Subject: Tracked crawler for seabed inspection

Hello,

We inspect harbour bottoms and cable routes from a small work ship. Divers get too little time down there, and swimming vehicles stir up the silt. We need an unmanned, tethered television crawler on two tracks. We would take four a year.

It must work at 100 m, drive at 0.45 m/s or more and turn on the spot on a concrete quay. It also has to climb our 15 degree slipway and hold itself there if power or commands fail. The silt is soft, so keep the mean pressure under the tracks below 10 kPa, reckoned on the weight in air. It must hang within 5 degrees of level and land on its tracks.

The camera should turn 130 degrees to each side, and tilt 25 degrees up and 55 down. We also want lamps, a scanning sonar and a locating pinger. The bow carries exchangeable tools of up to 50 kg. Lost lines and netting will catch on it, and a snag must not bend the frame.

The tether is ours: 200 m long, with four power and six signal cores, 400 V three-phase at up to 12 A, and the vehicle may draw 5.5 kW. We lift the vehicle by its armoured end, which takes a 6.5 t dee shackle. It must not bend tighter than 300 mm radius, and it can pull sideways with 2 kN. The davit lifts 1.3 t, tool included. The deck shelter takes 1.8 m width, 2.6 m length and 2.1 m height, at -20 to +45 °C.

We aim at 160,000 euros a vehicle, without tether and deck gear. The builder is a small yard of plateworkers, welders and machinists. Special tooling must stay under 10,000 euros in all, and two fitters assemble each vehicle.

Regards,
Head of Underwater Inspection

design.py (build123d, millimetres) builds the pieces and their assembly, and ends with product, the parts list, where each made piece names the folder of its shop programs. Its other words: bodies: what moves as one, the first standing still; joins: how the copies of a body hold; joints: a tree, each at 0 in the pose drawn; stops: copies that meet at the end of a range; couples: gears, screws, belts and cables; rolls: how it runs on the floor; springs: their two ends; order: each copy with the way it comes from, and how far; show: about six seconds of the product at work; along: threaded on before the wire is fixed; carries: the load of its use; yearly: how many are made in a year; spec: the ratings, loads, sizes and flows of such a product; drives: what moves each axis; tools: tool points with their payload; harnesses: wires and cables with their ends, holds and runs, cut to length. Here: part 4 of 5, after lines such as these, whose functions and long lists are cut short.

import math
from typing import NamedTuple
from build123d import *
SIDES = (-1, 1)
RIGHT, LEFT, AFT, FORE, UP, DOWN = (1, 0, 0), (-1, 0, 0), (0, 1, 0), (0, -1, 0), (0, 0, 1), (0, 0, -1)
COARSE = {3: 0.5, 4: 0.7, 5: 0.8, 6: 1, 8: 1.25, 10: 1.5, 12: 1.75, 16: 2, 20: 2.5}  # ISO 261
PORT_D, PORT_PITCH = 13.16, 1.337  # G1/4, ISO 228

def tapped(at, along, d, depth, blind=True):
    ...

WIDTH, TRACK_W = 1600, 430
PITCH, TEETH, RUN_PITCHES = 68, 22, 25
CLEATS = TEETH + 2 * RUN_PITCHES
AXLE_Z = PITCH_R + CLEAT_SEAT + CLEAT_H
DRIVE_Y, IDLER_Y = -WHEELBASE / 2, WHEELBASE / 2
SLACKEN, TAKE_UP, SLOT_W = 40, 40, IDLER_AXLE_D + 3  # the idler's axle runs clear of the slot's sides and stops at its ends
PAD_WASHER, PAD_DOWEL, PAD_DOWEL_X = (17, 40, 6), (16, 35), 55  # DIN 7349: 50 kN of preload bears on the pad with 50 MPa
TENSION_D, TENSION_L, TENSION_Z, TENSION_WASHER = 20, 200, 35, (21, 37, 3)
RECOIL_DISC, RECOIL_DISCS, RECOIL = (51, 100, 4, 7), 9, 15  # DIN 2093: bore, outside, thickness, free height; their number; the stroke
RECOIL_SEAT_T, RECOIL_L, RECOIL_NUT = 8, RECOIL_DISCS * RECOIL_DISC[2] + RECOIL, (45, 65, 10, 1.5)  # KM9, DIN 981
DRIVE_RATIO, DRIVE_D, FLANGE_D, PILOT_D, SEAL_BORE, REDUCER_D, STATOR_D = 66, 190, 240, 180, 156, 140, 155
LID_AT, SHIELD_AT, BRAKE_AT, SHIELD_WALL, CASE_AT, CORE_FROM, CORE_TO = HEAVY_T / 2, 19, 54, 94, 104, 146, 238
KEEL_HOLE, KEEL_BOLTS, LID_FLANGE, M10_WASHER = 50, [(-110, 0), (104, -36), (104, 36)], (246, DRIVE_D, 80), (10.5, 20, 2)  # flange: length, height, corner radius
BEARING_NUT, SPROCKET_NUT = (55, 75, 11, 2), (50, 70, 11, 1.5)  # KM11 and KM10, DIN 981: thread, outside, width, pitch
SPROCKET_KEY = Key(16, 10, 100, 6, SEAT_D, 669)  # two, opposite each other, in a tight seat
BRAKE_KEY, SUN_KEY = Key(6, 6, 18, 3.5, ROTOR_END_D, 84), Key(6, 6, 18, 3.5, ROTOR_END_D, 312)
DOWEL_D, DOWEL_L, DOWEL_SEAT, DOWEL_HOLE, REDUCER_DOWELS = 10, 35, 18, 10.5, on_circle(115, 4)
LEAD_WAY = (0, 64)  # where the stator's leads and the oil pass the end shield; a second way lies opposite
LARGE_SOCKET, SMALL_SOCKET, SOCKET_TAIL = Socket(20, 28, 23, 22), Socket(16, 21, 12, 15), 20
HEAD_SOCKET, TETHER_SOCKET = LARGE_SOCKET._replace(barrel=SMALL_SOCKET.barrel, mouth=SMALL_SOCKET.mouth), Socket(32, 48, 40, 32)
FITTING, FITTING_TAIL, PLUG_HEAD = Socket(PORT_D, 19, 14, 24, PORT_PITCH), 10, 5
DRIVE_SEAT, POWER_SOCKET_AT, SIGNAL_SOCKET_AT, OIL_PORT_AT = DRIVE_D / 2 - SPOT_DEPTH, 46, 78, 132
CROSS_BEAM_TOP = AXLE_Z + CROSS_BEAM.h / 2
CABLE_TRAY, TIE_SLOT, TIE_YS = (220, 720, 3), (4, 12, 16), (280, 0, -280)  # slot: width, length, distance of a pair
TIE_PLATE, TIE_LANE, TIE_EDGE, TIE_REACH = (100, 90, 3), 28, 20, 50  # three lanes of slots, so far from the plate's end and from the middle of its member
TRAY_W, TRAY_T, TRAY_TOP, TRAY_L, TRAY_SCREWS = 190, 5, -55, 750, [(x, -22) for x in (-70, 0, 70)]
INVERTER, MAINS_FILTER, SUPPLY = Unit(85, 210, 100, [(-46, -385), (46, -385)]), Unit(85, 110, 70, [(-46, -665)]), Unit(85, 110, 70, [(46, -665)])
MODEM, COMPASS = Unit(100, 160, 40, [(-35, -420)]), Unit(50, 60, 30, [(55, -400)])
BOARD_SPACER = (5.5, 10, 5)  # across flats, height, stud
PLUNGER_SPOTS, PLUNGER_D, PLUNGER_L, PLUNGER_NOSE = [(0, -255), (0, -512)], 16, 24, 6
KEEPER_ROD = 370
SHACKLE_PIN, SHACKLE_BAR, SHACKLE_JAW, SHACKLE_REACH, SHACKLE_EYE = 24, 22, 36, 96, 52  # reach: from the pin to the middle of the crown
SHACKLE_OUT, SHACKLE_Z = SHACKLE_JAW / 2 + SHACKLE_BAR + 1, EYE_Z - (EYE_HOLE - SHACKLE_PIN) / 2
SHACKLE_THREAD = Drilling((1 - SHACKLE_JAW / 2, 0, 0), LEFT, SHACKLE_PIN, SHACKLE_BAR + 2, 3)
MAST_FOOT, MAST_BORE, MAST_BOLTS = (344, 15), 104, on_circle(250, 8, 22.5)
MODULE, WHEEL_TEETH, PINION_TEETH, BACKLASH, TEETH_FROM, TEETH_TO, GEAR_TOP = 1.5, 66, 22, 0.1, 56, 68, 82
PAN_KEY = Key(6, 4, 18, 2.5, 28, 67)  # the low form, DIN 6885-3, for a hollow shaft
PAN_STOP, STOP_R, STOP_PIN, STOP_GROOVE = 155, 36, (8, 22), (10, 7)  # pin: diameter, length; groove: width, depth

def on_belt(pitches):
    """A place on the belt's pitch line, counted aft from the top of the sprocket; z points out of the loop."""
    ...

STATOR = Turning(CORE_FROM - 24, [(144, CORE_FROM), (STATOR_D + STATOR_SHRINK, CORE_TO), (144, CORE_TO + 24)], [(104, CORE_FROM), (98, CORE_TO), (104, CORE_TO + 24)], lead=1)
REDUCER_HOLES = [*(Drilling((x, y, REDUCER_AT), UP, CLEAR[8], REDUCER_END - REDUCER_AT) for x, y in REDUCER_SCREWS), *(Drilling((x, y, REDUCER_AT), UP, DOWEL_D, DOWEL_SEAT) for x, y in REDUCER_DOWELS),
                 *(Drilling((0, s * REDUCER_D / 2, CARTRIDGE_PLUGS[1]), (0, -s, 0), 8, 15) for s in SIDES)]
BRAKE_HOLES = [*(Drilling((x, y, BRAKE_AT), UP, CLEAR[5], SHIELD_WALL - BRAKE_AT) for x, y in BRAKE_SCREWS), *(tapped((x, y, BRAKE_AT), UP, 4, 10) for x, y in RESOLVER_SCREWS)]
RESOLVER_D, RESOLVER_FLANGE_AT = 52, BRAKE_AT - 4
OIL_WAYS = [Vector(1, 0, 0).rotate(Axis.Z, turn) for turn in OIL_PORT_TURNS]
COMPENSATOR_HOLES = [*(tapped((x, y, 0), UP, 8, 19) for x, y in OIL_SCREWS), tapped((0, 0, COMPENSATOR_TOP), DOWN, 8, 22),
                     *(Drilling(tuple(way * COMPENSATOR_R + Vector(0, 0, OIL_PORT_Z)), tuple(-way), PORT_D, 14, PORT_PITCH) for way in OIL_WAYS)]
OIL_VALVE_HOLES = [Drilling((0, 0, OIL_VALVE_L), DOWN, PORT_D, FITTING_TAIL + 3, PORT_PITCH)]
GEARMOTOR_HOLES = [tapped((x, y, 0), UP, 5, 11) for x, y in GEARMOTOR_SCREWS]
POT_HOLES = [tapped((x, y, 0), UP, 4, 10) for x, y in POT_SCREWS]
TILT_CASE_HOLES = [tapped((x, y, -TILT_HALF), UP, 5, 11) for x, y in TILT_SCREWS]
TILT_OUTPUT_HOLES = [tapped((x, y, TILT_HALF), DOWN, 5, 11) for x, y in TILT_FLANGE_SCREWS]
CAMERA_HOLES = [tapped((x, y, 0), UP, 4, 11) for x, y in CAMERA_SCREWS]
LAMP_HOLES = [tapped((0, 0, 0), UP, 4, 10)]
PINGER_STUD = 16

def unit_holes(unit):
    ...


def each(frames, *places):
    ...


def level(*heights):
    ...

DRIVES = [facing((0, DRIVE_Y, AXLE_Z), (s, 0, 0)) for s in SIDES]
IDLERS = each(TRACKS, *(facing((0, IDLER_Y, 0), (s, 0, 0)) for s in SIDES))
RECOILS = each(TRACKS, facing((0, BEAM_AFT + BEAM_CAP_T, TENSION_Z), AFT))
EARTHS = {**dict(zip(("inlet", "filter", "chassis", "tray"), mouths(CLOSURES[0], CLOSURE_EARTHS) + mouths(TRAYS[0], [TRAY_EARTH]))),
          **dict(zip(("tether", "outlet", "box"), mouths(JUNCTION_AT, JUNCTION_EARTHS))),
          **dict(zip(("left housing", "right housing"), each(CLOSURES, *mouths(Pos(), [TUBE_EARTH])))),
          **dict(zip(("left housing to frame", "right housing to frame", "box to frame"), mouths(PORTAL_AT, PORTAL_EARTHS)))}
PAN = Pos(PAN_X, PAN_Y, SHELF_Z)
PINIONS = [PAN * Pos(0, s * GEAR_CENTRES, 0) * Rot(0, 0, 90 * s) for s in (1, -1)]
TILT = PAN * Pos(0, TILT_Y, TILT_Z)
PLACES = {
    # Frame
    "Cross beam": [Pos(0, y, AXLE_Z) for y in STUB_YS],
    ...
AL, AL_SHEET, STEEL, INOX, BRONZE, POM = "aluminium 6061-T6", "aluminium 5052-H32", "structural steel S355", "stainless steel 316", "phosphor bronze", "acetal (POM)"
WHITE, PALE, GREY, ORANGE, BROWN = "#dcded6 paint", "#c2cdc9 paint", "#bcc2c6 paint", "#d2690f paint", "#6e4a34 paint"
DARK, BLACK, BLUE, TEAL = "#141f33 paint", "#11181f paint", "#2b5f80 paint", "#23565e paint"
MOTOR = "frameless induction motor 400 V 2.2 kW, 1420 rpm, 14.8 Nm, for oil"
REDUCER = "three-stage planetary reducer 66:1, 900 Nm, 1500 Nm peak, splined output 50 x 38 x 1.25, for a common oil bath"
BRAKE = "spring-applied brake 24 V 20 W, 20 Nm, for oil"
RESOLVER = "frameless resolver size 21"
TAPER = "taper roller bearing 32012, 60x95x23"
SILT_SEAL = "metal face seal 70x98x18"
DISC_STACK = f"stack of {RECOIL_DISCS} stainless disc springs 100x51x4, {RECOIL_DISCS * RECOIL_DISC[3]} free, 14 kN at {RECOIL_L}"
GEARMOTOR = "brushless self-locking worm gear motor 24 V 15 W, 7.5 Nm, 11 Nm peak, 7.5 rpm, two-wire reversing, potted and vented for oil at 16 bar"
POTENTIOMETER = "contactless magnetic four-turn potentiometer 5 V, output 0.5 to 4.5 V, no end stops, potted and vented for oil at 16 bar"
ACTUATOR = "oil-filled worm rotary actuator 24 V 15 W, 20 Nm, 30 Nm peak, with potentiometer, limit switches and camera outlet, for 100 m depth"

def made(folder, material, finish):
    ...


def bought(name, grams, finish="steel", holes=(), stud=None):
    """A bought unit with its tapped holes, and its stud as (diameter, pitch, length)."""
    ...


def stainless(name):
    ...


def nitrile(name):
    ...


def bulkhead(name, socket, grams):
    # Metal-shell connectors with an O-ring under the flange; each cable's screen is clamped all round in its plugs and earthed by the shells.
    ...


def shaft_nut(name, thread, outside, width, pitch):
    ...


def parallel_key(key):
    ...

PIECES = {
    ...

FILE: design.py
    "Beam cap": made("beam_cap", AL, WHITE),
    "Drive plate": made("drive_plate", AL, WHITE),
    "Wheel hanger": made("wheel_hanger", AL, WHITE),
    "Axle boss": made("axle_boss", AL, WHITE),
    "Rail post": made("rail_post", AL, WHITE),
    "Rail bearer": made("rail_bearer", AL, WHITE),
    "Slide rail": made("slide_rail", "HDPE", "black plastic"),
    "Road wheel": made("road_wheel", "HDPE", "black plastic"),
    "Idler wheel": made("idler_wheel", AL, "dark grey anodised aluminium"),
    "Wheel bush": made("wheel_bush", POM, "white plastic"),
    "Wheel seal": nitrile("radial shaft seal 30x40x7 with dust lip and stainless spring"),
    "Idler spacer": made("idler_spacer", POM, "white plastic"),
    "Axle": made("axle", INOX, "stainless steel"),
    "Idler axle": made("idler_axle", INOX, "stainless steel"),
    "Wheel retainer": made("wheel_retainer", INOX, "stainless steel"),
    "Output shaft": made("output_shaft", INOX, "stainless steel"),
    "Pan shaft": made("pan_shaft", INOX, "stainless steel"),
    "Tension block": made("tension_block", POM, "white plastic"),
    "Tension nut": made("tension_nut", INOX, "stainless steel"),
    "Recoil seat": made("recoil_seat", INOX, "stainless steel"),
    "Recoil sleeve": made("recoil_sleeve", BRONZE, "bronze"),
    "Key guide": made("key_guide", POM, "white plastic"),
    "Pan wheel": made("pan_wheel", BRONZE, "bronze"),
    "Belt strip": made("belt_strip", "rubber NR", "#161f2e rubber"),
    "Cleat": made("cleat", "rubber NR", "#161f2e rubber"),
    "Lug band": made("lug_band", "rubber NR", "black rubber"),
    "Sprocket hub": made("sprocket_hub", STEEL, DARK),
    "Sprocket web": made("sprocket_web", STEEL, DARK),
    "Sprocket barrel": made("sprocket_barrel", STEEL, DARK),
    "Sprocket ring": made("sprocket_ring", STEEL, DARK),
    "Sprocket disc": made("sprocket_disc", STEEL, DARK),
    "Sprocket rim": made("sprocket_rim", STEEL, DARK),
    "Motor case": made("motor_case", AL, DARK),
    "End shield": made("end_shield", AL, DARK),
    "Drive lid": made("drive_lid", AL, DARK),
    "Bearing cartridge": made("bearing_cartridge", AL, DARK),
    "Seal cover": made("seal_cover", AL, DARK),
    "Rotor shaft": made("rotor_shaft", "steel C45", "steel"),
    "Pan pinion": made("pan_pinion", "steel C45", "steel"),
    "Float shell": made("float_shell", AL_SHEET, ORANGE),
    "Float head": made("float_head", AL_SHEET, ORANGE),
    "Float stiffener": made("float_stiffener", AL_SHEET, ORANGE),
    "Float band": made("float_band", AL_SHEET, ORANGE),
    "Float liner": made("float_liner", "rubber EPDM", "black rubber"),
    "Hood": made("hood", AL_SHEET, BLACK),
    "Saddle": made("saddle", AL_SHEET, BLACK),
    "Shackle": bought("dee shackle 6.5 t, hot-dip galvanised", 1100, "#4a5058 paint", [SHACKLE_THREAD]),
    "Shackle pin": bought("screw pin of a dee shackle 6.5 t", 420, BROWN, stud=(SHACKLE_PIN, SHACKLE_THREAD.pitch, 2 * SHACKLE_OUT)),
    "Housing tube": made("housing_tube", AL, PALE),
    "Closure": made("closure", AL, PALE),
    "Housing dome": made("housing_dome", AL_SHEET, PALE),
    "Power tray": made("power_tray", AL_SHEET, "aluminium"),
    "Heat bridge": made("heat_bridge", AL_SHEET, "aluminium"),
    "Gap pad": {**bought("self-adhesive thermal gap pad 3 W/mK, 3 x 20, with slip film", 35, "grey rubber"), "material": "silicone"},
    "Plunger post": made("plunger_post", AL, "aluminium"),
    "Control tray": made("control_tray", AL_SHEET, "aluminium"),
    "Motor plate": made("motor_plate", AL_SHEET, "aluminium"),
    "Brake board": made("brake_board", "FR4", "green plastic"),
    "Control board": made("control_board", "FR4", "green plastic"),
    "Housing cradle": made("housing_cradle", POM, "black plastic"),
    "Housing clamp": made("housing_clamp", AL, WHITE),
    "Clamp pad": made("clamp_pad", "rubber EPDM", "black rubber"),
    "Clamp spacer": made("clamp_spacer", INOX, "stainless steel"),
    "Junction box": made("junction_box", AL, "aluminium"),
    "Junction lid": made("junction_lid", AL, "aluminium"),
    "Mast foot": made("mast_foot", AL, GREY),
    "Mast bar": made("mast_bar", AL, GREY),
    "Mast ring": made("mast_ring", AL, GREY),
    "Mast hoop": made("mast_hoop", AL, GREY),
    "Mast gusset": made("mast_gusset", AL, GREY),
    "Camera shelf": made("camera_shelf", AL_SHEET, DARK),
    "Left cheek": made("left_cheek", AL_SHEET, DARK),
    "Right cheek": made("right_cheek", AL_SHEET, DARK),
    "Can base": made("can_base", AL, BROWN),
    "Can lid": made("can_lid", AL, WHITE),
    "Can tube": made("can_tube", AL, WHITE),
    "Socket guard": made("socket_guard", AL, WHITE),
    "Pillar": made("pillar", AL, "aluminium"),
    "Head hub": made("head_hub", AL, TEAL),
    "Head bracket": made("head_bracket", AL_SHEET, WHITE),
    "Tilt bracket": made("tilt_bracket", AL_SHEET, WHITE),
    "Lamp arm": made("lamp_arm", AL, WHITE),
    "Tool pin": made("tool_pin", INOX, "stainless steel"),
    "Tine pin": made("tine_pin", INOX, "stainless steel"),
    "Shear pin": made("shear_pin", INOX, "stainless steel"),
    "Motor stator": bought(MOTOR, 11000, "copper"),
    "Motor rotor": bought(MOTOR, 4600),
    "Reducer ring": bought(REDUCER, 9000, holes=REDUCER_HOLES),
    "Reducer carrier": bought(REDUCER, 5500),
    "Reducer sun": bought(REDUCER, 270),
    "Brake body": bought(BRAKE, 1800, holes=BRAKE_HOLES),
    "Brake disc": bought(BRAKE, 180),
    "Resolver stator": bought(RESOLVER, 190),
    "Resolver rotor": bought(RESOLVER, 60),
    "Tail bearing inner": {"bought": "BEARING 6204"},
    "Tail bearing outer": {"bought": "BEARING 6204"},
    "Head bearing inner": {"bought": "BEARING 6205"},
    "Head bearing outer": {"bought": "BEARING 6205"},
    "Pan bearing inner": {"bought": "BEARING 6005"},
    "Pan bearing outer": {"bought": "BEARING 6005"},
    "Preload washer": bought("wave spring washer for a 47 bearing, 3 free, 150 N at 1", 2),
    "Taper cone": bought(TAPER, 390),
    "Taper cup": bought(TAPER, 210),
    "Bearing nut": shaft_nut("KM11", *BEARING_NUT),
    "Sprocket nut": shaft_nut("KM10", *SPROCKET_NUT),
    "Sprocket key": parallel_key(SPROCKET_KEY),
    "Rotor key": parallel_key(SUN_KEY),
    "Pan key": parallel_key(PAN_KEY),
    "Pan stop pin": {"bought": "ISO2338 {}x{}".format(*STOP_PIN)},
    "Pan lip seal": nitrile("radial shaft seal 25x40x7, pressure type BABSL for 10 bar"),
    "Face seal seat": bought(SILT_SEAL, 200, "stainless steel"),
    "Face seal ring": bought(SILT_SEAL, 190, "stainless steel"),
    "Case O-ring": nitrile("ORING 151x3"),
    "Cover O-ring": nitrile("ORING 90x3"),
    "Can O-ring": nitrile("ORING 217x3"),
    "Closure O-ring": nitrile("ORING 261x5.33"),
    "Junction O-ring": nitrile("endless sealing cord, 3 thick and 526 long"),
    "Motor socket": bulkhead("underwater bulkhead socket M23 with coded insert, 600 V 20 A", LARGE_SOCKET, 110),
    "Large socket": bulkhead("underwater bulkhead socket M23 with coded insert, 600 V 20 A", LARGE_SOCKET, 110),
    "Junction socket": bulkhead("underwater bulkhead socket M23 with coded insert, 600 V 20 A", LARGE_SOCKET, 110),
    "Tether socket": bulkhead("underwater bulkhead socket M40 with 4 power and 6 signal pins, 600 V 20 A", TETHER_SOCKET, 330),
    "Junction probe": bought("self-adhesive leak sensor with wick", 3, "blue plastic"),
    "Resolver socket": bulkhead("underwater bulkhead socket M12 with coded insert, 60 V 2 A", SMALL_SOCKET, 45),
    "Small socket": bulkhead("underwater bulkhead socket M12 with coded insert, 60 V 2 A", SMALL_SOCKET, 45),
    "Head socket": bulkhead("underwater bulkhead socket M12 with 12 pins and a thread of 20 x 1.5, 30 V 1.5 A", HEAD_SOCKET, 70),
    "Can socket": bulkhead("underwater bulkhead socket M12 with coded insert, 60 V 2 A", SMALL_SOCKET, 45),
    "Depth gauge": bulkhead("pressure sensor 16 bar, 5 V", SMALL_SOCKET, 50),
    "Hose fitting": bought("compression hose fitting G1/4 for 8 mm hose", 35, "stainless steel", stud=(PORT_D, PORT_PITCH, FITTING_TAIL)),
    "Burst valve": bought("excess-flow valve G1/4, shuts at 0.2 l/min, self-resetting", 45, "stainless steel", OIL_VALVE_HOLES, (PORT_D, PORT_PITCH, FITTING_TAIL)),
    "Fill coupling": bought("self-sealing quick coupling nipple G1/4, ISO 7241 B", 40, "stainless steel", stud=(PORT_D, PORT_PITCH, FITTING_TAIL)),
    "Vacuum plug": bought("sealing plug G1/4 DIN 908", 20, "stainless steel", stud=(PORT_D, PORT_PITCH, FITTING_TAIL)),
    "Blanking plug": bought("sealing plug M16x1.5 DIN 908", 25, "stainless steel", stud=(SMALL_SOCKET.thread, SMALL_SOCKET.pitch, FITTING_TAIL)),
    "Junction plug": bought("sealing plug G1/4 DIN 908", 20, "stainless steel", stud=(PORT_D, PORT_PITCH, FITTING_TAIL)),
    "Bleed plug": bought("sealing plug G1/4 DIN 908", 20, "stainless steel", stud=(PORT_D, PORT_PITCH, FITTING_TAIL)),
    "Drain plug": bought("sealing plug G1/4 DIN 908", 20, "stainless steel", stud=(PORT_D, PORT_PITCH, FITTING_TAIL)),
    "Compensator": bought("oil compensator 2.5 l, spring-loaded diaphragm, 0.5 bar, with relief valve and level transmitter 5 V", 7500, TEAL, COMPENSATOR_HOLES),
    "Pinger": bought("self-contained locating pinger 37.5 kHz, for 100 m depth", 450, "#c8782a plastic", stud=(8, COARSE[8], PINGER_STUD)),
    "Anode": bought("zinc disc anode 56 x 18", 300, "zinc"),
    "Housing anode": bought("zinc disc anode 56 x 18", 300, "zinc"),
    "Thrust washer": bought("thrust washer 31x56x4 A4", 54, "stainless steel"),
    "Inverter": bought("cold-plate inverter 400 V 2.2 kW, 8.5 A peak, with brake resistor, resolver input and RS-485", 1900, "grey plastic", unit_holes(INVERTER)),
    "Mains filter": bought("three-phase mains filter 400 V with 12 A fuses and three outlets", 900, "aluminium", unit_holes(MAINS_FILTER)),
    "Power supply": bought("power supply 400 V to 24 V 150 W", 700, "aluminium", unit_holes(SUPPLY)),
    "Modem": bought("telemetry and video line modem 24 V 5 W", 450, "aluminium", unit_holes(MODEM)),
    "Compass": bought("compass and tilt sensor 24 V, RS-485", 120, "black plastic", unit_holes(COMPASS)),
    "Leak probe": bought("leak sensor M8 with two electrodes on a stem", 12, "blue plastic", stud=(8, COARSE[8], TRAY_T + 1)),
    "Spring plunger": bought("spring plunger M16 with acetal nose, 9 free, 100 N at 6", 25, stud=(PLUNGER_D, COARSE[PLUNGER_D], PLUNGER_L)),
    "Board spacer": bought("hexagon spacer M3 x 10, male and female", 2, "brass", [tapped((0, 0, BOARD_SPACER[1]), DOWN, 3, 7)], (3, COARSE[3], BOARD_SPACER[2])),
    "Cable bush": nitrile("slit cable grommet for a 24 hole, bore 9"),
    "Sonar": bought("scanning sonar head 24 V 4 W, RS-485, for 100 m depth", 900, "#16203a plastic"),
    "Pan gearmotor": bought(GEARMOTOR, 650, holes=GEARMOTOR_HOLES),
    "Gearmotor shaft": bought(GEARMOTOR, 35),
    "Pan potentiometer": bought(POTENTIOMETER, 110, "blue plastic", POT_HOLES),
    "Potentiometer shaft": bought(POTENTIOMETER, 35),
    "Tilt actuator": bought(ACTUATOR, 750, GREY, TILT_CASE_HOLES),
    "Tilt output": bought(ACTUATOR, 200, "stainless steel", TILT_OUTPUT_HOLES),
    "Camera": bought("underwater television camera 24 V 2 W with balanced video and two lamp outlets, for 100 m depth", 160, "#14303c paint", CAMERA_HOLES),
    "Lamp": bought("underwater LED lamp 24 V 6 W, for 100 m depth", 45, WHITE, LAMP_HOLES),
    "Clamp washer": stainless("ISO7089 M10"),
    "Tension screw": stainless(f"ISO4762 M{TENSION_D}x{TENSION_L}"),
    "Tension washer": stainless(f"ISO7089 M{TENSION_D}"),
    "Recoil spring": bought(DISC_STACK, 1650, "stainless steel"),
    "Recoil nut": shaft_nut("KM9", *RECOIL_NUT),
    "Seat screw": stainless("ISO4762 M8x20"),
    "Clamp rod": stainless(f"ROD M10x{KEEPER_ROD}"),
    "Pad nut": stainless("ISO7040 M16"),
    "Keel bolt": stainless("ISO4762 M10x60"),
    "Keel washer": stainless("ISO7089 M10"),
    "Keel nut": stainless("ISO7040 M10"),
    "Mast nut": stainless("ISO7040 M12"),
    "Ballast nut": stainless("ISO7040 M10"),
    "Hood nut": stainless("ISO7040 M10"),
    "Saddle nut": stainless("ISO7040 M10"),
    "Clamp nut": stainless("ISO7040 M10"),
    "Cradle washer": bought("large washer 5.3x15x1.2 A4, ISO 7093", 1.5, "stainless steel"),
    "Cradle screw": stainless("ISO4762 M5x20"),
    "Shelf nut": stainless("ISO7040 M8"),
    "Pin clip": {"bought": "DIN6799 9", "finish": "stainless steel"},
    "Shear pin clip": {"bought": "DIN6799 6", "finish": "stainless steel"},
    "Pad bolt": stainless("ISO4017 M16x70"),
    "Pad washer": bought("heavy washer 17x40x6 A4, DIN 7349", 49, "stainless steel"),
    "Pad dowel": stainless("ISO2338 {}x{}".format(*PAD_DOWEL)),
    "Mast bolt": stainless("ISO4017 M12x40"),
    "Ballast bolt": stainless("ISO4017 M10x100"),
    "Retainer bolt": stainless("ISO4017 M10x25"),
    "Hood bolt": stainless("ISO4017 M10x25"),
    "Saddle bolt": stainless("ISO4017 M10x25"),
    "Oil tray bolt": stainless("ISO4762 M5x12"),
    "Shelf bolt": stainless("ISO4762 M8x20"),
    "Drive screw": stainless("ISO4762 M12x60"),
    "Tie screw": stainless("ISO4762 M8x110"),
    "Reducer screw": {"bought": "ISO4762 M8x180"},
    "Reducer dowel": {"bought": f"ISO2338 {DOWEL_D}x{DOWEL_L}"},
    "Case screw": stainless("ISO4762 M8x35"),
    "Anode screw": stainless("ISO4762 M6x25"),
    "Housing anode screw": stainless("ISO4762 M6x25"),
    "Pinger screw": stainless("ISO4762 M8x25"),
    "Compensator screw": stainless("ISO4762 M8x20"),
    "Can mount screw": stainless("ISO4762 M8x20"),
    "Can screw": stainless("ISO4762 M6x45"),
    "Guard screw": stainless("ISO4762 M4x10"),
    "Cover screw": stainless("ISO4762 M6x35"),
    "Closure screw": stainless("ISO4762 M6x35"),
    "Tray screw": stainless("ISO4762 M6x16"),
    "Post screw": stainless("ISO4762 M8x20"),
    "Shelf screw": stainless("ISO4762 M6x16"),
    "Sonar screw": stainless("ISO4762 M8x25"),
    "Brake screw": stainless("ISO4762 M5x50"),
    "Pillar screw": stainless("ISO4762 M5x50"),
    "Junction screw": stainless("ISO4762 M5x20"),
    "Junction mount screw": stainless("ISO4762 M8x80"),
    "Gearmotor screw": stainless("ISO4762 M5x12"),
    "Head screw": stainless("ISO4762 M5x16"),
    "Actuator screw": stainless("ISO4762 M5x16"),
    "Tilt screw": stainless("ISO4762 M5x16"),
    "Earth screw": stainless("ISO4762 M5x8"),
    "Camera screw": stainless("ISO4762 M4x25"),
    "Lamp screw": stainless("ISO4762 M4x16"),
    "Resolver screw": stainless("ISO4762 M4x12"),
    "Power unit screw": stainless("ISO4762 M4x12"),
    "Control unit screw": stainless("ISO4762 M4x12"),
    "Potentiometer screw": stainless("ISO4762 M4x12"),
    "Board screw": stainless("ISO4762 M3x6"),
    "Rail screw": stainless("ISO10642 M5x20"),
    "Strip screw": stainless("ISO10642 M5x16"),
    "Axle set screw": stainless("ISO4026 M8x12"),
    "Puller hole screw": stainless("ISO4026 M10x20"),
    "Hub set screw": stainless("ISO4026 M8x12"),
    "Pinion set screw": stainless("ISO4026 M6x8"),
}


# ==== Bodies, joins and joints

def every(*pieces):
    return [f"{piece}-{k + 1}" for piece in pieces for k in range(len(PLACES[piece]))]


def share(n, of, *pieces):
    """The n-th of so many equal shares of these pieces' copies."""
    return [copy for piece in pieces for copy in every(piece)[n * len(PLACES[piece]) // of:(n + 1) * len(PLACES[piece]) // of]]


def place_of(copy):
    piece, _, number = copy.rpartition("-")
    return PLACES[piece][int(number) - 1]


def earth_screws(*names):
    return [f"Earth screw-{list(EARTHS).index(name) + 1}" for name in names]


def joined(how, *pairs):
    """Joins the copies of two pieces, or two lists of copies, in turn; the fewer are shared out evenly."""
    joins = []
    for pair in pairs:
        a, b = (every(side) if isinstance(side, str) else side for side in pair)
        count = max(len(a), len(b))
        joins += [[a[k * len(a) // count], b[k * len(b) // count], how] for k in range(count)]
    return joins


def hinge(name, on, place, axis, **more):
    return {"name": name, "type": "hinge", "on": on, "moves": name, "at": place.position, "axis": axis, **more}


def wheel_bearing(wheel):
    return share(WHEEL_COPIES.index(wheel), len(WHEEL_COPIES), "Wheel bush", "Wheel seal")


HANDS = ("left", "right")
WHEEL_COPIES = [copy for n in range(2) for copy in share(n, 2, "Road wheel", "Idler wheel")]
POSTS, UPRIGHTS, OUTRIGGERS, BARS = map(every, ("Post", "Upright", "Outrigger", "Mast bar"))

# The nuts of bolted joints have nylon inserts, and every screw in a tapped hole is set with thread-locking compound.
JOINS = [
    # MIG fillet welds of the frame and pedestal
    *joined("weld", ("Frame pad", every("Cross beam") * 2), ("Post", every("Cross beam") * 2), ("Post", "Middle rail"), ("Post", "Top rail"),
            ("Bow rail", POSTS[::2]), ("Stern rail", POSTS[1::2]), ("Bow rail", UPRIGHTS[::2]), ("Stern rail", UPRIGHTS[1::2]), ("Upright", "Top rail"),
            ("Upright", every("Low member") * 2), ("Upright", every("End bar") * 2), (every("Cross member") * 2, "Top rail"),
            ("Keel", ["Cross beam-1", "Low member-1"]), ("Cable tray", "Cross beam"), ("Outrigger", "Top rail"), ("Outrigger", "Side guard"),
            (every("End bar") * 2, "Side guard"), ("Cross rail", OUTRIGGERS[::4]), ("Cross rail", "Deck"), ("Deck", OUTRIGGERS[1::4]), ("Deck", OUTRIGGERS[2::4]),
            ("Bow plate", ["End bar-1"]), ("Lifting spine", ["Cross member-2", "Cross member-3", "Cross member-4", "Pedestal front-1", "Pedestal portal-1"]), ("Eye cheek", "Lifting spine"),
            ("Window well", every("Pedestal front", "Lifting spine")),
            ("Tie plate", [*every("Cross member"), "Cross member-5", *every("Bow rail"), "Top rail-2"]), ("Pedestal portal", "Top rail"), ("Pedestal cowl", every("Pedestal front", "Pedestal portal"))),
    # MIG fillet welds of the track frames, sprockets and tool mount
    *joined("weld", ("Beam stub", "Track beam"), ("Beam cap", "Track beam"), ("Drive plate", every("Beam stub")[::2]), ("Track pad", every("Beam stub")[1::2]),
            ("Wheel hanger", "Track beam"), ("Wheel hanger", "Axle boss"), ("Rail post", "Track beam"),
            *((share(n, 2, "Rail post") * 2, share(n, 2, "Rail bearer")) for n in range(2)),
            ("Sprocket web", "Sprocket hub"), ("Sprocket web", "Sprocket barrel"), ("Sprocket ring", "Sprocket barrel"), ("Sprocket disc", "Sprocket barrel"),
            ("Sprocket rim", "Sprocket disc"), ("Tool beam", every("Tool cheek", "Tool pad", "Tine cheek")), ("Tine nose", "Tine cheek")),
    # TIG welds of the vessels, the mast and the camera's shelf
    *joined("weld", ("Float head", "Float shell"), ("Float stiffener", "Float shell"), ("Float band", "Float shell"), ("Housing dome", "Housing tube"), ("Heat bridge", "Power tray"),
            ("Mast bar", "Mast foot"), (BARS[3:] + BARS[:3], "Mast ring"), (BARS[3:] + BARS[:3], "Mast hoop"), (["Mast ring-1", "Mast hoop-1"], ["Mast ring-2", "Mast hoop-2"]),
            ("Mast gusset", "Mast foot"), ("Mast gusset", BARS[::3]), ("Camera shelf", every("Left cheek", "Right cheek"))),
    *joined("press", ("Wheel bush", WHEEL_COPIES), ("Wheel seal", "Wheel bush"), ("Motor stator", "Motor case"), ("Motor rotor", "Rotor shaft"),
            ("Tail bearing inner", "Rotor shaft"), ("Head bearing inner", "Rotor shaft"), ("Taper cone", "Output shaft"), ("Taper cup", "Bearing cartridge"),
            ("Sprocket hub", "Output shaft"), ("Reducer dowel", "Reducer ring"), ("Pad dowel", "Frame pad"), ("Pan stop pin", "Pan wheel"), ("Key guide", "Recoil sleeve"),
            ("Face seal seat", "Seal cover"), ("Face seal ring", "Output shaft"), ("Pan bearing inner", "Pan shaft"), ("Cable bush", ["Camera shelf-1", "Head bracket-1"]),
            ("Pan lip seal", every("Can base", "Can lid"))),
    *joined("snap", ("Pin clip", every("Tool pin", "Tine pin")), ("Shear pin clip", "Shear pin")),
    *joined("glue", ("Cleat", "Belt strip"), ("Lug band", "Belt strip"), (every("Lug band")[::2], every("Lug band")[1::2]),
            ("Float liner", "Float shell"), ("Clamp pad", "Housing clamp"), ("Gap pad", "Heat bridge"), ("Junction probe", "Junction box"), ("Resolver rotor", "Rotor shaft"), (["Pan bearing outer-1"], "Can base")),
    *joined("clamp", ("Float liner", "Hood"), ("Float liner", "Saddle")),
]

BODIES = {"frame": ["Cross beam-1"]}
JOINTS, COUPLES, STOPS, SPRINGS, MOTORS = [], [], [], [], []
for n, hand in enumerate(HANDS):
    sprocket, rotor, slide, screw, recoil = (f"{hand} {name}" for name in ("sprocket", "rotor", "tension", "tension screw", "recoil"))
    idler_axle = share(n, 2, "Idler axle") + share(5 * n + 4, 10, "Thrust washer", "Wheel retainer", "Retainer bolt")
    BODIES[sprocket] = share(n, 2, "Output shaft", "Reducer carrier", "Taper cone", "Bearing nut", "Face seal ring", "Sprocket key", "Sprocket nut",
                             "Sprocket hub", "Sprocket web", "Sprocket barrel", "Sprocket ring", "Sprocket disc", "Sprocket rim", "Puller hole screw")
    BODIES[rotor] = share(n, 2, "Rotor shaft", "Motor rotor", "Rotor key", "Reducer sun", "Brake disc", "Resolver rotor", "Tail bearing inner", "Head bearing inner")
    BODIES[slide] = share(n, 2, "Tension block", "Tension nut", "Idler spacer") + idler_axle
    BODIES[screw] = share(n, 2, "Tension screw", "Tension washer")
    BODIES[recoil] = share(n, 2, "Recoil sleeve", "Recoil nut", "Key guide")
    lead = COARSE[TENSION_D] / 360
    JOINTS += [hinge(sprocket, "frame", PLACES["Sprocket barrel"][n], RIGHT), hinge(rotor, "frame", DRIVES[n] * Pos(0, 0, CORE_FROM), RIGHT),
               {"name": recoil, "type": "slide", "on": "frame", "moves": recoil, "at": RECOILS[n].position, "axis": AFT, "range": [-RECOIL, 0], "holds_by": "load"},
               {"name": slide, "type": "slide", "on": recoil, "moves": slide, "at": IDLERS[2 * n].position, "axis": AFT, "range": [-SLACKEN, TAKE_UP]},
               hinge(screw, recoil, PLACES["Tension screw"][n], FORE, range=[-SLACKEN / lead, TAKE_UP / lead])]
    STOPS += [{"joint": slide, "at": end, "between": [idler_axle[0], f"Track beam-{n + 1}"]} for end in (-SLACKEN, TAKE_UP)]
    STOPS.append({"joint": recoil, "at": 0, "between": share(n, 2, "Recoil nut", "Recoil seat")})
    seat, flange = (place.position for place in each([RECOILS[n]], *level(RECOIL_SEAT_T, RECOIL_SEAT_T + RECOIL_L)))
    SPRINGS.append({"copy": f"Recoil spring-{n + 1}", "from": ["frame", seat], "to": [recoil, flange]})
    COUPLES.append({"follows": slide, "drive": screw, "ratio": lead, "between": share(n, 2, "Tension nut", "Tension screw")})
    COUPLES.append({"follows": rotor, "drive": sprocket, "ratio": DRIVE_RATIO, "between": share(n, 2, "Reducer sun", "Reducer carrier"), "unit": True})
    MOTORS.append({"joint": sprocket, "by": share(n, 2, "Motor stator", "Motor rotor"), "rated": 800, "peak": 1200, "speed": 129, "brake": True})
    rims = share(n, 2, "Sprocket rim")[::SIDES[n]]
    for k, wheel in enumerate(share(n, 2, "Road wheel", "Idler wheel")):
        name = wheel.lower().replace("-", " ")
        BODIES[name] = [wheel, *wheel_bearing(wheel)]
        JOINTS.append(hinge(name, slide if wheel.startswith("Idler") else "frame", PLACES["Wheel bush"][WHEEL_COPIES.index(wheel)], RIGHT))
        COUPLES.append({"follows": name, "drive": sprocket, "between": [wheel, rims[k % 2]], "belt": f"Belt strip-{n + 1}"})

BODIES["shackle"] = every("Shackle pin", "Shackle")
JOINTS.append(hinge("shackle", "frame", PLACES["Shackle"][0], RIGHT, slack=True))
BODIES["pan"] = every("Pan shaft", "Pan key", "Pan wheel", "Pan stop pin", "Pan bearing inner", "Head hub", "Hub set screw", "Head bracket", "Head screw", "Tilt actuator", "Actuator screw") + ["Cable bush-2"]
BODIES["tilt"] = every("Tilt output", "Tilt bracket", "Tilt screw", "Lamp arm", "Camera", "Camera screw", "Lamp", "Lamp screw")
JOINTS += [hinge("pan", "frame", PAN, UP, range=[-PAN_STOP, PAN_STOP]), hinge("tilt", "pan", TILT, LEFT, range=[-66, 30])]
STOPS += [{"joint": "pan", "at": s * PAN_STOP, "between": ["Pan stop pin-1", "Can base-1"]} for s in SIDES]
for n, (name, shaft) in enumerate((("pan motor", "Gearmotor shaft-1"), ("pan sensor", "Potentiometer shaft-1"))):
    BODIES[name] = [shaft, *share(n, 2, "Pan pinion", "Pinion set screw")]
    JOINTS.append(hinge(name, "frame", PINIONS[n], UP))
    COUPLES.append({"follows": name, "drive": "pan", "ratio": -WHEEL_TEETH / PINION_TEETH, "between": [f"Pan pinion-{n + 1}", "Pan wheel-1"]})
MOTORS += [{"joint": "pan", "by": ["Pan gearmotor-1", "Gearmotor shaft-1"], "rated": 20, "peak": 30, "speed": 15, "brake": True},
           {"joint": "tilt", "by": ["Tilt actuator-1", "Tilt output-1"], "rated": 20, "peak": 30, "speed": 15, "brake": True}]


# ==== Order of assembly

def put(copies, way=None, travel=0):
    step = {"put": [copies] if isinstance(copies, str) else copies}
    return {**step, "from": way, "travel": travel} if way else step


def led(copies, *moves):
    """Brought in by several straight moves, given as (way, length) from its place outward."""
    return {**put(copies), "path": [Vector(way) * length for way, length in moves]}


def aside(name, steps, way, travel, *further):
    """Built on the bench, then fitted as one."""
    return [{"group": name, "steps": steps}, led(f"@{name}", (way, travel), *further) if further else put(f"@{name}", way, travel)]


def past_lid(screws, inward):
    """Screws of a drive's flange, which come in round the ears of its lid."""
    places = [place_of(screw).position for screw in screws]
    return [led(screw, (inward, 60), ((0, at.Y - DRIVE_Y, at.Z - AXLE_Z), 0.3), (inward, 320)) for screw, at in zip(screws, places)]


def frame_steps():
    plates = every("Tie plate")
    steps = [put("Cross beam-1"), put("Cable tray-1", UP, 100), put("Cross beam-2", DOWN, 200), put(POSTS, UP, 100)]
    for n, out in enumerate((LEFT, RIGHT)):
        steps += [put(share(n, 2, "Frame pad"), out, 100), put(share(n, 2, "Bow rail", "Middle rail", "Stern rail"), out, 200)]
    steps += [put(every("Top rail"), UP, 100), put(["Keel-1", *plates[6:8]], DOWN, 200), put(plates[8], UP, 100)]
    for k, member in enumerate(every("Cross member")):
        steps += aside(f"cross member {k + 1}", [put(member), put(plates[k], DOWN, 50) if k < 4 else put(plates[4:6], FORE, 50)], UP, 200)
    for n, end in enumerate((FORE, AFT)):
        steps += [put(UPRIGHTS[n::2], end, 100), put(f"Low member-{n + 1}", end, 100)]
    steps += [put(every("End bar"), UP, 100), put("Bow plate-1", UP, 50)]
    for n, out in enumerate((LEFT, RIGHT)):
        steps += [put(share(n, 2, "Outrigger"), out, 500), put(share(n, 2, "Side guard"), out, 200)]
    return [*steps, put("Cross rail-1", UP, 100), put(every("Deck"), UP, 100),
            *aside("lifting eye", [put("Lifting spine-1"), put("Eye cheek-1", LEFT, 50), put("Eye cheek-2", RIGHT, 50)], UP, 300),
            put(every("Pedestal portal", "Pedestal front"), UP, 600), put("Window well-1", UP, 300), put("Pedestal cowl-1", UP, 300)]

def drive_steps(n, out, inward):
    def own(*pieces):
        return share(n, 2, *pieces)

    hand, rings, cones, cups = HANDS[n], own("Case O-ring"), own("Taper cone"), own("Taper cup")
    rotor = [put(own("Rotor shaft")), put(own("Motor rotor"), inward, 250), put(own("Tail bearing inner", "Tail bearing outer"), inward, 100),
             put(own("Head bearing inner", "Head bearing outer"), out, 80), put(own("Rotor key"), AFT, 60)]
    shield = [put(own("End shield")), put([rings[1], f"Preload washer-{n + 1}"], out, 30), put(own("Motor socket", "Resolver socket"), AFT, 50)]
    shaft = [put(own("Output shaft")), put(cones[1], inward, 220)]
    cover = [put(own("Seal cover")), put(own("Cover O-ring"), inward, 30), put(own("Face seal seat"), out, 40)]
    output = [put(own("Bearing cartridge")), put(rings[2], inward, 30), put(cups[0], inward, 200), put(cups[1], out, 50), *aside(f"{hand} output shaft", shaft, out, 250),
              put(cones[0], inward, 200), put(own("Bearing nut"), inward, 200), *aside(f"{hand} seal cover", cover, out, 180),
              put(own("Cover screw"), out, 180), put(own("Face seal ring"), out, 150), *(put(key, way, 120) for key, way in zip(own("Sprocket key"), (AFT, FORE)))]
    reducer = [put(own("Reducer ring", "Reducer carrier", "Reducer sun")), put(own("Reducer dowel"), inward, 40)]
    return [put(own("Motor case")), *aside(f"{hand} reducer", reducer, out, 60), put(own("Reducer screw"), out, 200),
            put(own("Motor stator"), inward, 200), *aside(f"{hand} motor rotor", rotor, inward, 260), *aside(f"{hand} end shield", shield, inward, 120),
            put(own("Brake body", "Brake disc"), inward, 100), put(own("Brake screw"), inward, 100), put(own("Resolver stator", "Resolver rotor"), inward, 60),
            put(own("Resolver screw"), inward, 60), *aside(f"{hand} drive lid", [put(own("Drive lid")), put(rings[0], out, 30)], inward, 40),
            put(own("Tie screw"), inward, 140), *aside(f"{hand} output", output, out, 160), *past_lid(own("Case screw"), inward), put(f"Hose fitting-{n + 4}", AFT, 60),
            put(every("Bleed plug")[2 * n:2 * n + 2], UP, 60), put(own("Drain plug"), DOWN, 60)]


def wheel_steps(wheel, way, *moves):
    bush, inner, outer = wheel_bearing(wheel)
    return aside(f"bushed {wheel.lower()}", [put(wheel), put(bush, way, 70), put(inner, -Vector(way), 20), put(outer, way, 20)], way, *moves)


def track_steps(n, out, inward):
    def own(*pieces):
        return share(n, 2, *pieces)

    hand, webs, discs, rims = HANDS[n], own("Sprocket web"), own("Sprocket disc"), own("Sprocket rim")
    block = [put(own("Tension block")), put(own("Tension nut"), out, 80)]
    recoil = [put(own("Recoil sleeve")), put(own("Recoil spring"), FORE, 90), put(own("Recoil seat"), FORE, 40), put(own("Recoil nut"), FORE, 30)]  # closed in a press
    steps = [put(own("Track beam")), put(own("Beam stub"), inward, 100), put(own("Beam cap"), AFT, 50), put(own("Wheel hanger"), DOWN, 200),
             put(own("Axle boss"), out, 200), put(own("Drive plate", "Track pad"), inward, 50), put(own("Rail post"), UP, 100), put(own("Rail bearer"), UP, 50),
             put(own("Slide rail"), UP, 50), put(own("Rail screw"), UP, 50), *aside(f"{hand} tension block", block, FORE, 2000), put(own("Axle", "Idler axle"), out, 300),
             put(own("Axle set screw"), DOWN, 50), *aside(f"{hand} recoil pack", recoil, AFT, 50), put(own("Seat screw"), AFT, 90),
             put(own("Tension washer"), AFT, 90), put(own("Tension screw"), AFT, 280), put(own("Key guide"), AFT, 60)]
    idlers = []
    for k, way in enumerate((LEFT, RIGHT)):
        retainers, bolts = own("Wheel retainer")[k::2], own("Retainer bolt")[k::2]
        steps += [put(own("Idler spacer")[k], way, 250), put(own("Thrust washer")[k::2], way, 70)]
        for wheel in own("Road wheel")[k::2]:
            steps += wheel_steps(wheel, way, 65, (DOWN, 450))
        steps += [led(retainers[:-1], (way, 20), (DOWN, 300)), led(bolts[:-1], (way, 40), (DOWN, 300))]
        idlers += [*wheel_steps(own("Idler wheel")[k], way, 150), put(retainers[-1], way, 100), put(bolts[-1], way, 120)]
    sprocket = [put(own("Sprocket hub")), put(webs[0], inward, 80), put(webs[1], out, 80), put(own("Sprocket barrel"), inward, 320),
                *(put(toothed, way, 150) for toothed, way in zip(own("Sprocket ring"), (inward, out)))]
    for k, (way, back) in enumerate(((inward, out), (out, inward))):
        sprocket += aside(f"{hand} drum {k + 1}", [put(discs[k]), put(rims[k], back, 50)], way, 120)
    return [*steps, *aside(f"{hand} drive", drive_steps(n, out, inward), inward, 400), *past_lid(own("Drive screw"), inward),
            *aside(f"{hand} sprocket wheel", sprocket, out, 350), put(own("Sprocket nut", "Puller hole screw"), out, 100), *belt_steps(n), *idlers]


def belt_steps(n):
    """The belt is spliced and bonded on the bench, then laid slack round the sprocket and the road wheels; the idler wheels go in after it."""
    name, cleats, straight = f"{HANDS[n]} belt", share(n, 2, "Cleat"), [range(start, start + RUN_PITCHES) for start in (0, CLEATS // 2)]
    steps = [put(share(n, 2, "Belt strip")), *(put(band, way, TRACK_W / 2) for band, way in zip(share(n, 2, "Lug band"), (LEFT, LEFT, RIGHT, RIGHT)))]
    for row in [*straight, *([k] for k in range(CLEATS) if k % (CLEATS // 2) >= RUN_PITCHES)]:
        steps.append(put([cleats[k] for k in row], Plane(on_belt(row[0] + 0.5)).z_dir, 60))
    return [{"group": name, "steps": steps}, {**put(f"@{name}"), "in_place": "wound"}]


def housing_steps(n, kind, units, board, sockets, *more):
    def own(*pieces):
        return share(n, 2, *pieces)

    chassis = [put(own("Closure")), put(own("Closure O-ring"), FORE, 50), put([*sockets, *own("Vacuum plug", "Housing anode")], AFT, 50), put(own("Housing anode screw"), AFT, 50),
               put(f"{kind} tray-1", FORE, 60), *more, led(own("Tray screw"), (FORE, 60), (UP, 200)), put(units + own("Leak probe"), UP, 220),
               put(every(f"{kind} unit screw"), DOWN, 120), put(own("Board spacer"), UP, 220), put(board, UP, 220), put(own("Board screw"), UP, 220)]
    housing = [put(own("Housing tube")), put(own("Housing dome"), FORE, 50), *aside(f"{kind.lower()} chassis", chassis, AFT, 800), put(own("Closure screw"), AFT, 70)]
    return aside(f"{kind.lower()} housing", housing, UP, 3, (AFT, 690), (UP, 11), (AFT, 1150))


def camera_steps():
    base, lid = ([put(f"Can {name}-1"), put(f"Can O-ring-{n + 1}", way, 30), put(f"Pan lip seal-{n + 1}", way, 40)] for n, (name, way) in enumerate((("base", UP), ("lid", DOWN))))
    shaft = [put("Pan shaft-1"), put("Pan key-1", RIGHT, 30), put("Pan wheel-1", DOWN, 80), put("Pan stop pin-1", DOWN, 60),
             put(share(0, 2, "Pan bearing inner", "Pan bearing outer"), DOWN, 50), put(share(1, 2, "Pan bearing inner", "Pan bearing outer"), UP, 100)]
    motor = [put("Motor plate-1"), put(every("Pan gearmotor", "Gearmotor shaft"), UP, 60), put(every("Pan potentiometer", "Potentiometer shaft"), UP, 100),
             put(every("Gearmotor screw", "Potentiometer screw"), DOWN, 60), put(every("Pan pinion"), DOWN, 50), put("Pinion set screw-1", AFT, 50), put("Pinion set screw-2", FORE, 50)]
    lamps = [put("Lamp arm-1"), put("Tilt bracket-1", AFT, 30), put(every("Camera", "Lamp"), FORE, 30), put(every("Camera screw", "Lamp screw"), AFT, 90)]
    return [*base, *aside("pan spindle", shaft, UP, 60), put(every("Pillar"), UP, 250), *aside("pan drive", motor, UP, 250), put(every("Pillar screw"), UP, 250),
            put("Can tube-1", UP, 260), put(share(0, 2, "Can screw"), DOWN, 70), put(["Can socket-1", "Hose fitting-6"], LEFT, 50), put("Socket guard-1", LEFT, 50), put(every("Guard screw"), LEFT, 60),
            *aside("can lid", [*lid, put("Preload washer-3", DOWN, 30)], UP, 100),
            put([*share(1, 2, "Can screw"), "Bleed plug-5"], UP, 90), put("Head hub-1", UP, 40), put("Hub set screw-1", RIGHT, 130), put("Head bracket-1", UP, 30), put([*every("Head screw"), "Cable bush-2"], UP, 150),
            put(every("Tilt actuator", "Tilt output"), RIGHT, 180), put(every("Actuator screw"), LEFT, 100), *aside("camera head", lamps, FORE, 120),
            put(every("Tilt screw"), RIGHT, 200), *aside("shelf", [put("Camera shelf-1"), put(every("Left cheek", "Right cheek"), UP, 50)], DOWN, 200),
            put("Sonar-1", DOWN, 150), put([*every("Can mount screw", "Sonar screw"), "Cable bush-1"], DOWN, 170)]


def assembly_steps():
    mast = [put("Mast foot-1"), put(every("Mast gusset"), UP, 50), put(every("Mast bar"), UP, 100), *(put(half, UP, 200) for half in every("Mast hoop", "Mast ring"))]
    tool = [put("Tool beam-1"), put(every("Tool cheek"), AFT, 50), put(every("Tool pad"), FORE, 50), put(every("Tine cheek"), DOWN, 200), put("Tine nose-1", FORE, 50),
            put("Tool tine-1", DOWN, 100), put(every("Tine pin", "Shear pin"), RIGHT, 110), put(["Pin clip-5", "Shear pin clip-1"], AFT, 80)]
    oil = [put("Oil tray-1"), put(every("Compensator", "Pinger post"), UP, 50), put(every("Pinger screw", "Compensator screw")[:-1], DOWN, 50),
           *(put(valve, way, 150) for valve, way in zip(every("Burst valve"), OIL_WAYS)),
           *(put(fitting, way, 150) for fitting, way in zip([*every("Hose fitting")[:3], "Fill coupling-1"], OIL_WAYS)), put("Compensator cover-1", UP, 100), put(every("Compensator screw")[-1], UP, 50)]
    junction = [put("Junction box-1"), put(earth_screws("tether", "outlet"), AFT, 80), led("Junction probe-1", (UP, 5), (AFT, 60)), put("Tether socket-1", FORE, 50),
                put("Junction socket-1", LEFT, 50), put("Junction socket-2", RIGHT, 50), put("Junction O-ring-1", AFT, 20), put("Junction lid-1", AFT, 20), put(every("Junction screw", "Junction plug"), AFT, 40)]
    clamps = [step for n in range(2) for step in aside(f"padded clamp {n + 1}", [put(share(n, 2, "Housing clamp")), put(share(n, 2, "Clamp pad"), DOWN, 60)], UP, 150)]
    steps = [*frame_steps(), put("Bow strip-1", FORE, 50), put(every("Strip screw"), FORE, 50),
             *aside("tool mount", tool, FORE, 100), *aside("oil unit", oil, UP, 12, (LEFT, 1100)), led("Pinger-1", (UP, 20), (FORE, 250))]
    steps += [*(led(share(layer, 2, "Ballast bar"), (UP, 5), (LEFT, 1100)) for layer in range(2)), put(every("Ballast bolt"), DOWN, 450)]
    for n, (out, inward) in enumerate(((LEFT, RIGHT), (RIGHT, LEFT))):
        steps += [led(every("Ballast nut")[n::2] + share(n, 2, "Oil tray bolt"), (UP, 30), (out, 600)),
                  put(share(n, 2, "Tool pin"), out, 650), led(every("Pin clip")[2 * n:2 * n + 2], (AFT, 40), (DOWN, 300)),
                  put(share(n, 2, "Anode")[2:], out, 550), put(share(n, 2, "Anode screw")[2:], out, 550),
                  put(share(n, 2, "Pad dowel"), out, 500), *aside(f"{HANDS[n]} track unit", track_steps(n, out, inward), out, 850),
                  led(share(n, 2, "Pad washer")[::2], (inward, 80)), led(share(n, 2, "Pad bolt"), (inward, 80)),
                  *(led(copy, (out, 30), (UP, AXLE_Z + 125 - place_of(copy).position.Z), (out, 600)) for copy in share(n, 2, "Pad washer")[1::2] + share(n, 2, "Pad nut")),
                  put(share(n, 2, "Anode")[:2], out, 200), put(share(n, 2, "Anode screw")[:2], out, 200)]
    for n, (fastener, out) in enumerate((("Keel bolt", RIGHT), ("Keel nut", LEFT))):
        for washer, copy, (x, _) in zip(share(1 - n, 2, "Keel washer"), every(fastener), KEEL_BOLTS):
            steps += [led(piece, (out, 160), (AFT, max(x, 0) / 4), (DOWN, 450)) for piece in (washer, copy)]
    steps += [*aside("mast", mast, UP, 50), *(led(bolt, (UP, 80), ((x, y, 0), 6)) for bolt, (x, y) in zip(every("Mast bolt"), MAST_BOLTS)),
              *(led(nut, (DOWN, 90), (LEFT if x > 0 else RIGHT, 20), (FORE, 1100)) for nut, (x, _) in zip(every("Mast nut"), MAST_BOLTS)),
              led("Housing cradle-1", (UP, 200), (FORE, 750)), led("Housing cradle-2", (UP, 200), (AFT, 950)),
              put(every("Cradle washer"), UP, 300), put(every("Cradle screw"), UP, 300),
              *housing_steps(0, "Power", every("Inverter", "Mains filter", "Power supply"), "Brake board-1", every("Small socket")[:3] + every("Large socket")[:3] + every("Blanking plug"),
                             put(every("Heat bridge"), DOWN, 120), put(every("Gap pad"), DOWN, 80), led(earth_screws("inlet", "filter", "chassis"), (FORE, 60), (UP, 200)),
                             put(earth_screws("tray") + every("Plunger post"), UP, 220), put(every("Post screw"), DOWN, 120), put(every("Spring plunger"), UP, 60)),
              *housing_steps(1, "Control", every("Modem", "Compass"), "Control board-1", every("Small socket")[3:] + every("Large socket", "Head socket", "Depth gauge")[3:]),
              put(every("Clamp spacer"), UP, 400), *clamps, put(every("Clamp rod"), UP, 400), put(every("Clamp washer"), UP, 100),
              put(share(0, 2, "Clamp nut"), UP, 100), led(share(1, 2, "Clamp nut"), (DOWN, 115), (AFT, 1600)), *aside("junction", junction, AFT, 150),
              put(every("Junction mount screw") + earth_screws("left housing to frame", "right housing to frame", "box to frame"), AFT, 150),
              put(earth_screws("left housing", "right housing", "box"), UP, 250), led("Shackle-1", (FORE, 30), (UP, 20), (FORE, 400)), led("Shackle pin-1", (RIGHT, 84), (UP, 30), (FORE, 120), (LEFT, 60), (FORE, 300))]
    steps += [put(every("Saddle"), UP, 400), put(every("Saddle bolt"), UP, 400)]
    for n, hand in enumerate(HANDS):
        steps.append(led(share(n, 2, "Saddle nut"), (DOWN, 80), ((SIDES[n], 0, 0), 500)))
        vessel = [put(share(n, 2, "Float shell"))]
        for piece in ("Float stiffener", "Float head", "Float band"):
            vessel += [put(copy, way, 220) for copy, way in zip(share(n, 2, piece), (FORE, AFT))]
        steps += aside(f"{hand} float", [*vessel, {**put(share(n, 2, "Float liner")), "in_place": "wound"}], UP, 300)
    return [*steps, put(every("Hood"), UP, 300), put(every("Hood bolt"), UP, 300), put(every("Hood nut"), DOWN, 25), *aside("camera unit", camera_steps(), UP, 200),
            put(every("Shelf screw"), UP, 100), put(every("Shelf bolt"), FORE, 150), put(every("Shelf nut"), AFT, 40)]


# ==== Wiring
# 400 V three-phase, 9.5 A, 10.5 A peak: deck transformer and stop contactors > tether socket > junction box > mains cable > fused filter > both inverters and the supply.
# 24 V, 4.3 A: supply > brake board > brakes (2.5 A fuse), and link cable (3 A) > control board > modem, compass, pan, tilt, and sonar, camera and lamps (1.5 A).
# 5 V, 0.1 A: control board > controller, potentiometers, depth gauge, leak probes, and the compensator's level transmitter by the oil level cable.
# Pan, tilt and oil level inputs are pulled down, so an open wire reads 0 V and stops the drive concerned.
# Track motors (4.7 A, 7 A peak) and brakes: inverters and brake board, by the motor cables. Resolvers and thermistors: inverters, by the resolver cables.
# Pan motor and potentiometer: U4, by the pan cable. Tilt motor and potentiometer, camera and lamps: U5 and Q1, by the head cable through the hollow shaft.
# Video is balanced and keeps to a twisted pair, screened by itself in the cables, from the camera to the modem; bus and resolver signals run in pairs too.
# Earth: tether > junction box > mains cable > power closure > filter and tray, with a screw for each wire; leads bond the box and both housings to the frame.
# The console's stop button opens the deck contactors, which applies both brakes; so do a leak and the deck's insulation monitor. 0.5 s without commands drops RUN.

FREE_LENGTHS = {
    "Left drive leads": [180, 65, 145, 145],
    "Left motor cable": [382, 400, 283, 283, 420],
    "Left resolver cable": [387, 400, 283, 283, 450],
    "Left oil hose": [225, 225],
    "Left motor outlet": [280, 195],
    "Left feedback": [290],
    "Left inverter bus": [110],
    "Left inverter feed": [100],
    "Right drive leads": [180, 65, 145, 145],
    "Right motor cable": [382, 395, 283, 283, 420],
    "Right resolver cable": [387, 400, 283, 283, 450],
    "Right oil hose": [225, 225],
    "Right motor outlet": [280, 195],
    "Right feedback": [290],
    "Right inverter bus": [110],
    "Right inverter feed": [115],
    "Junction": [115, 115, 55, 71, 85],
    "Mains cable": [420],
    "Telemetry cable": [455],
    "Left housing bond": [145],
    "Right housing bond": [145],
    "Box bond": [135],
    "Mains inlet": [335, 142, 240, 107, 375],
    "Earth bond": [125],
    "Supply feed": [125],
    "24 V feed": [190, 142, 240],
    "Power link": [165],
    "Link cable": [410],
    "Brake board leak probes": [90, 130, 140, 140, 140, 140],
    "Control board leak probes": [110, 130, 140, 140, 140, 140],
    "Control link": [190],
    "Pan outlet": [210],
    "Head outlet": [210, 370],
    "Sonar outlet": [195],
    "Depth gauge": [185],
    "Oil level inlet": [205],
    "Modem line": [365],
    "Modem": [125],
    "Compass": [160],
    "Pan cable": [465, 358, 283, 414, 525],
    "Head cable": [470, 358, 283, 414, 930],
    "Sonar cable": [450, 358, 283, 414, 380, 240],
    "Can oil hose": [305, 280],
    "Oil level cable": [440, 370, 290, 265],
    "Pan drive": [140, 145],
    "Camera loop": [240],
    "Left lamp": [75, 80],
    "Right lamp": [75, 80],
}
HARNESSES = []
PHASES, MOTOR_PHASES, LINK = "L1 L2 L3 PE", "U V W PE", "+24V +24V GND GND BUS_A BUS_B RUN LEAK_P"
RESOLVER_NETS, THERMISTOR, VIDEO = "REF+ REF- SIN+ SIN- COS+ COS-", "PTC+ PTC-", "VIDEO+ VIDEO-"
FEEDBACK, SENSOR_BUS, LINE = f"{RESOLVER_NETS} {THERMISTOR}", "V_OUT GND BUS_A BUS_B", "DATA+ DATA- TV+ TV-"
MAINS_WIRE, PROBE_TAPE_YS = "2.5 mm2 600 V", (-120, -255, -390, -525)
TETHER_PINS = [*((-7, 4.5 * k - 6.75) for k in range(4)), *((7, 7.5 - 3 * k) for k in range(6))]
PAN_NETS, HEAD_NETS = "PAN_A PAN_B +5V PAN_POT GND", "TILT_A TILT_B +5V TILT_POT GND V_OUT LAMP"
LEVEL_NETS, EDGE_LANE = "+5V OIL_LEVEL GND", -1.6  # its cable is tied between the last slot of each plate and the edge
OIL_HOSE = "black braid-reinforced PU hose"
COLOURS = {"L1": "brown", "L2": "black", "L3": "grey", "U": "brown", "V": "black", "W": "grey", "PE": "green-yellow", "+24V": "red", "VIN": "red", "V_BRAKE": "red", "V_OUT": "red", "+5V": "orange", "GND": "black"}
SIGNAL_COLOURS = ("white", "brown", "green", "yellow", "grey", "pink", "blue", "violet", "white")
LOADED = ("L1", "L2", "L3", "U", "V", "W", "VIN", "V_BRAKE", "V_OUT", "+24V", "GND", "LAMP", "PAN_A", "PAN_B", "TILT_A", "TILT_B", "BRAKE_L", "BRAKE_R")


def within(frame, *points):
    return [[round(v, 1) for v in (frame * Pos(*point)).position] for point in points]


def end(copy, by, at, out, row=RIGHT, **more):
    """An end of a harness, given in the coordinates of its piece."""
    plane = Plane(place_of(copy) * Plane(at, row, out).location)
    return {"on": copy, "by": by, "at": plane.origin, "out": plane.z_dir, "row": plane.x_dir, **more}


def cups(socket, pitch):
    return end(socket, "solder", (0, 0, -SOCKET_TAIL), DOWN, pitch=pitch)


def plug(socket, kind):
    return end(socket, kind, (0, 0, (LARGE_SOCKET if kind.startswith("M23") else SMALL_SOCKET).mouth), UP, keyed="coded insert")


def lug(earth, out):
    seat = Plane(EARTHS[earth])
    return {"on": earth_screws(earth)[0], "by": "ring M5", "at": seat.origin, "out": out, "row": seat.z_dir}


def on_board(board, ref):
    return {"board": f"{board} board-1", "ref": ref, "keyed": "housing colour"}


def terminal(copy, unit, by, x, z, face=AFT):
    return end(copy, by, (x, face[1] * unit.length / 2, z), face, keyed="housing colour")


def tie(copy, at, along):
    return {"tie": copy, "at": at, "along": along}


def tied(plate, lane, d, way=AFT):
    """A cable of this diameter on one of a tie plate's lanes."""
    seat = Plane(place_of(f"Tie plate-{plate}") * Plane((lane * TIE_LANE, 0, TIE_PLATE[2] + d / 2 + 0.3), RIGHT, way).location)
    return tie(f"Tie plate-{plate}", seat.origin, seat.z_dir)


def cores(nets, amps, first=1):
    """Net, pin, colour and current of each conductor."""
    return [(net, pin, COLOURS.get(net, SIGNAL_COLOURS[pin - 1]), amps if net in LOADED else 0.02) for pin, net in enumerate(nets.split(), first)]


def wires(nets, size, amps=0, a="a", b="b", first=(1, 1)):
    return [[net, f"{a}.{pin}", f"{b}.{pin - first[0] + first[1]}", f"{size} {colour}", load] for net, pin, colour, load in cores(nets, amps, first[0])]


def cable(kind, *conductors, **more):
    listed = [[net, str(pin), str(pin), colour, load] for some in conductors for net, pin, colour, load in some]
    return [{"kind": kind, "from": "a", "to": "b", **({"cores": listed} if listed else {}), **more}]


def harness(name, ends, *routes, covers=None, **more):
    """Each route lists ends by name, holds and leading points in turn; covers are given by the number of their route."""
    lengths, holds, runs = iter(FREE_LENGTHS.get(name, ())), {}, []
    for k, (start, *stations) in enumerate(routes):
        run, points = [start], []
        for station in stations:
            if isinstance(station, dict):
                holds[f"h{len(holds) + 1}"] = station
                station = f"h{len(holds)}"
            if isinstance(station, str):
                run, points = [*run, next(lengths, 0), *points, station], []
            else:
                points.append(station)
        runs.append({"via": run, "cover": covers[k]} if covers and k in covers else run)
    HARNESSES.append({"name": name, "ends": ends, "holds": holds, "runs": runs, **more})


def connect(name, a, b, *route, cover=None, **more):
    harness(name, {"a": a, "b": b}, ["a", *route, "b"], covers=cover and {0: cover}, **more)


def wire_drive(n):
    side, hand, drive, brake = SIDES[n], HANDS[n].title(), DRIVES[n], f"V_BRAKE BRAKE_{'LR'[n]}"
    power, signal, inverter = f"Motor socket-{n + 1}", f"Resolver socket-{n + 1}", f"Inverter-{n + 1}"
    large, small = f"Large socket-{2 * n + 1}", f"Small socket-{2 * n + 1}"
    resolver, closed = f"Resolver stator-{n + 1}", f"Resolver screw-{2 * n + 2}"
    ends = {"stator": end(f"Motor stator-{n + 1}", "lead", (*LEAD_WAY, STATOR.start), DOWN, pitch=2.4), "brake": end(f"Brake body-{n + 1}", "solder", (36, -25, BRAKE_AT), DOWN),
            "resolver": end(resolver, "solder", (0, -RESOLVER_D / 2, 39), FORE, pitch=2), "power": cups(power, 3.2), "signal": {**cups(signal, 1.6), "after": f"@{HANDS[n]} end shield"}}
    harness(f"{hand} drive leads", ends, ["stator", *within(drive, (*LEAD_WAY, 92), (4, 63, 56), (32, 46, 38), (46, 12, 42)), "power"], ["brake", *within(drive, (46, -16, 34)), "power"],
            ["stator", *within(drive, (3, 64, 92), (24, 60, 78), (52, 32, 78)), "signal"], ["signal", *within(drive, (57, -20, 78), (36, -52, 66), (6, -54, 42)), "resolver"], after=closed,
            wires=[*wires(MOTOR_PHASES, "1 mm2 PTFE 600 V", 4.7, "stator", "power"), *wires(brake, "AWG22 PTFE", 0.85, "brake", "power", (1, 5)),
                   *wires(RESOLVER_NETS, "AWG26 PTFE", 0, "resolver", "signal"), *wires(THERMISTOR, "AWG26 PTFE", 0, "stator", "signal", (5, 7))], covers={3: "twisted"})

    def to_drive(lane, x, d):
        drop = tied(5 + n, lane, d, FORE)
        return [(drop["at"].X, 450, 800), drop, ((drop["at"].X + x) / 2, 430, 420),
                *(tie("Cable tray-1", (x, y, CROSS_BEAM_TOP + CABLE_TRAY[2] + d / 2 + 0.3), FORE) for y in TIE_YS), (x, -400, CROSS_BEAM_TOP + 14)]

    connect(f"{hand} motor cable", plug(large, "M23 6"), plug(power, "M23 6"), *to_drive(0, side * POWER_SOCKET_AT, 10.5),
            cables=cable("6x1.5 screened 600 V cable", cores(MOTOR_PHASES, 4.7), cores(brake, 0.85, 5), d=10.5))
    connect(f"{hand} resolver cable", plug(small, "M12 8"), plug(signal, "M12 8"), *to_drive(side, side * SIGNAL_SOCKET_AT, 6.8),
            cables=cable("8x0.25 screened twisted-pair cable", cores(FEEDBACK, 0)))
    connect(f"{hand} oil hose", *(end(f"Hose fitting-{k}", "fitting", (0, 0, FITTING.mouth), UP) for k in (n + 1, n + 4)),
            (side * 135, -475, 425), tied(7 + n, -side, 8, AFT), (side * 140, -650, 300), cables=cable(OIL_HOSE, d=8))
    harness(f"{hand} motor outlet", {"a": cups(large, 3.2), "b": terminal(inverter, INVERTER, "Mega-Fit 2x2", 0, 84), "board": on_board("Brake", f"J{n + 2}")}, ["a", "b"], ["a", "board"],
            after="Board screw-4", covers={0: "ties", 1: "ties"}, wires=[*wires(MOTOR_PHASES, "1.5 mm2 600 V", 4.7), *wires(brake, "AWG22", 0.85, b="board", first=(5, 1))])
    connect(f"{hand} feedback", cups(small, 1.6), terminal(inverter, INVERTER, "JST XH 8", side * 24, 60), after="Board screw-4", cover="twisted", wires=wires(FEEDBACK, "AWG26"))
    connect(f"{hand} inverter bus", on_board("Brake", f"J{n + 5}"), terminal(inverter, INVERTER, "JST XH 4", -side * 12, 48), after="Board screw-4", cover="twisted",
            wires=wires("BUS_A BUS_B RUN GND", "AWG26", 0.05))
    connect(f"{hand} inverter feed", terminal("Mains filter-1", MAINS_FILTER, "Mega-Fit 2x2", side * 20, 52), terminal(inverter, INVERTER, "Mega-Fit 2x2", -24, 75, FORE),
            after="Board screw-4", wires=wires(PHASES, MAINS_WIRE, 4.7))
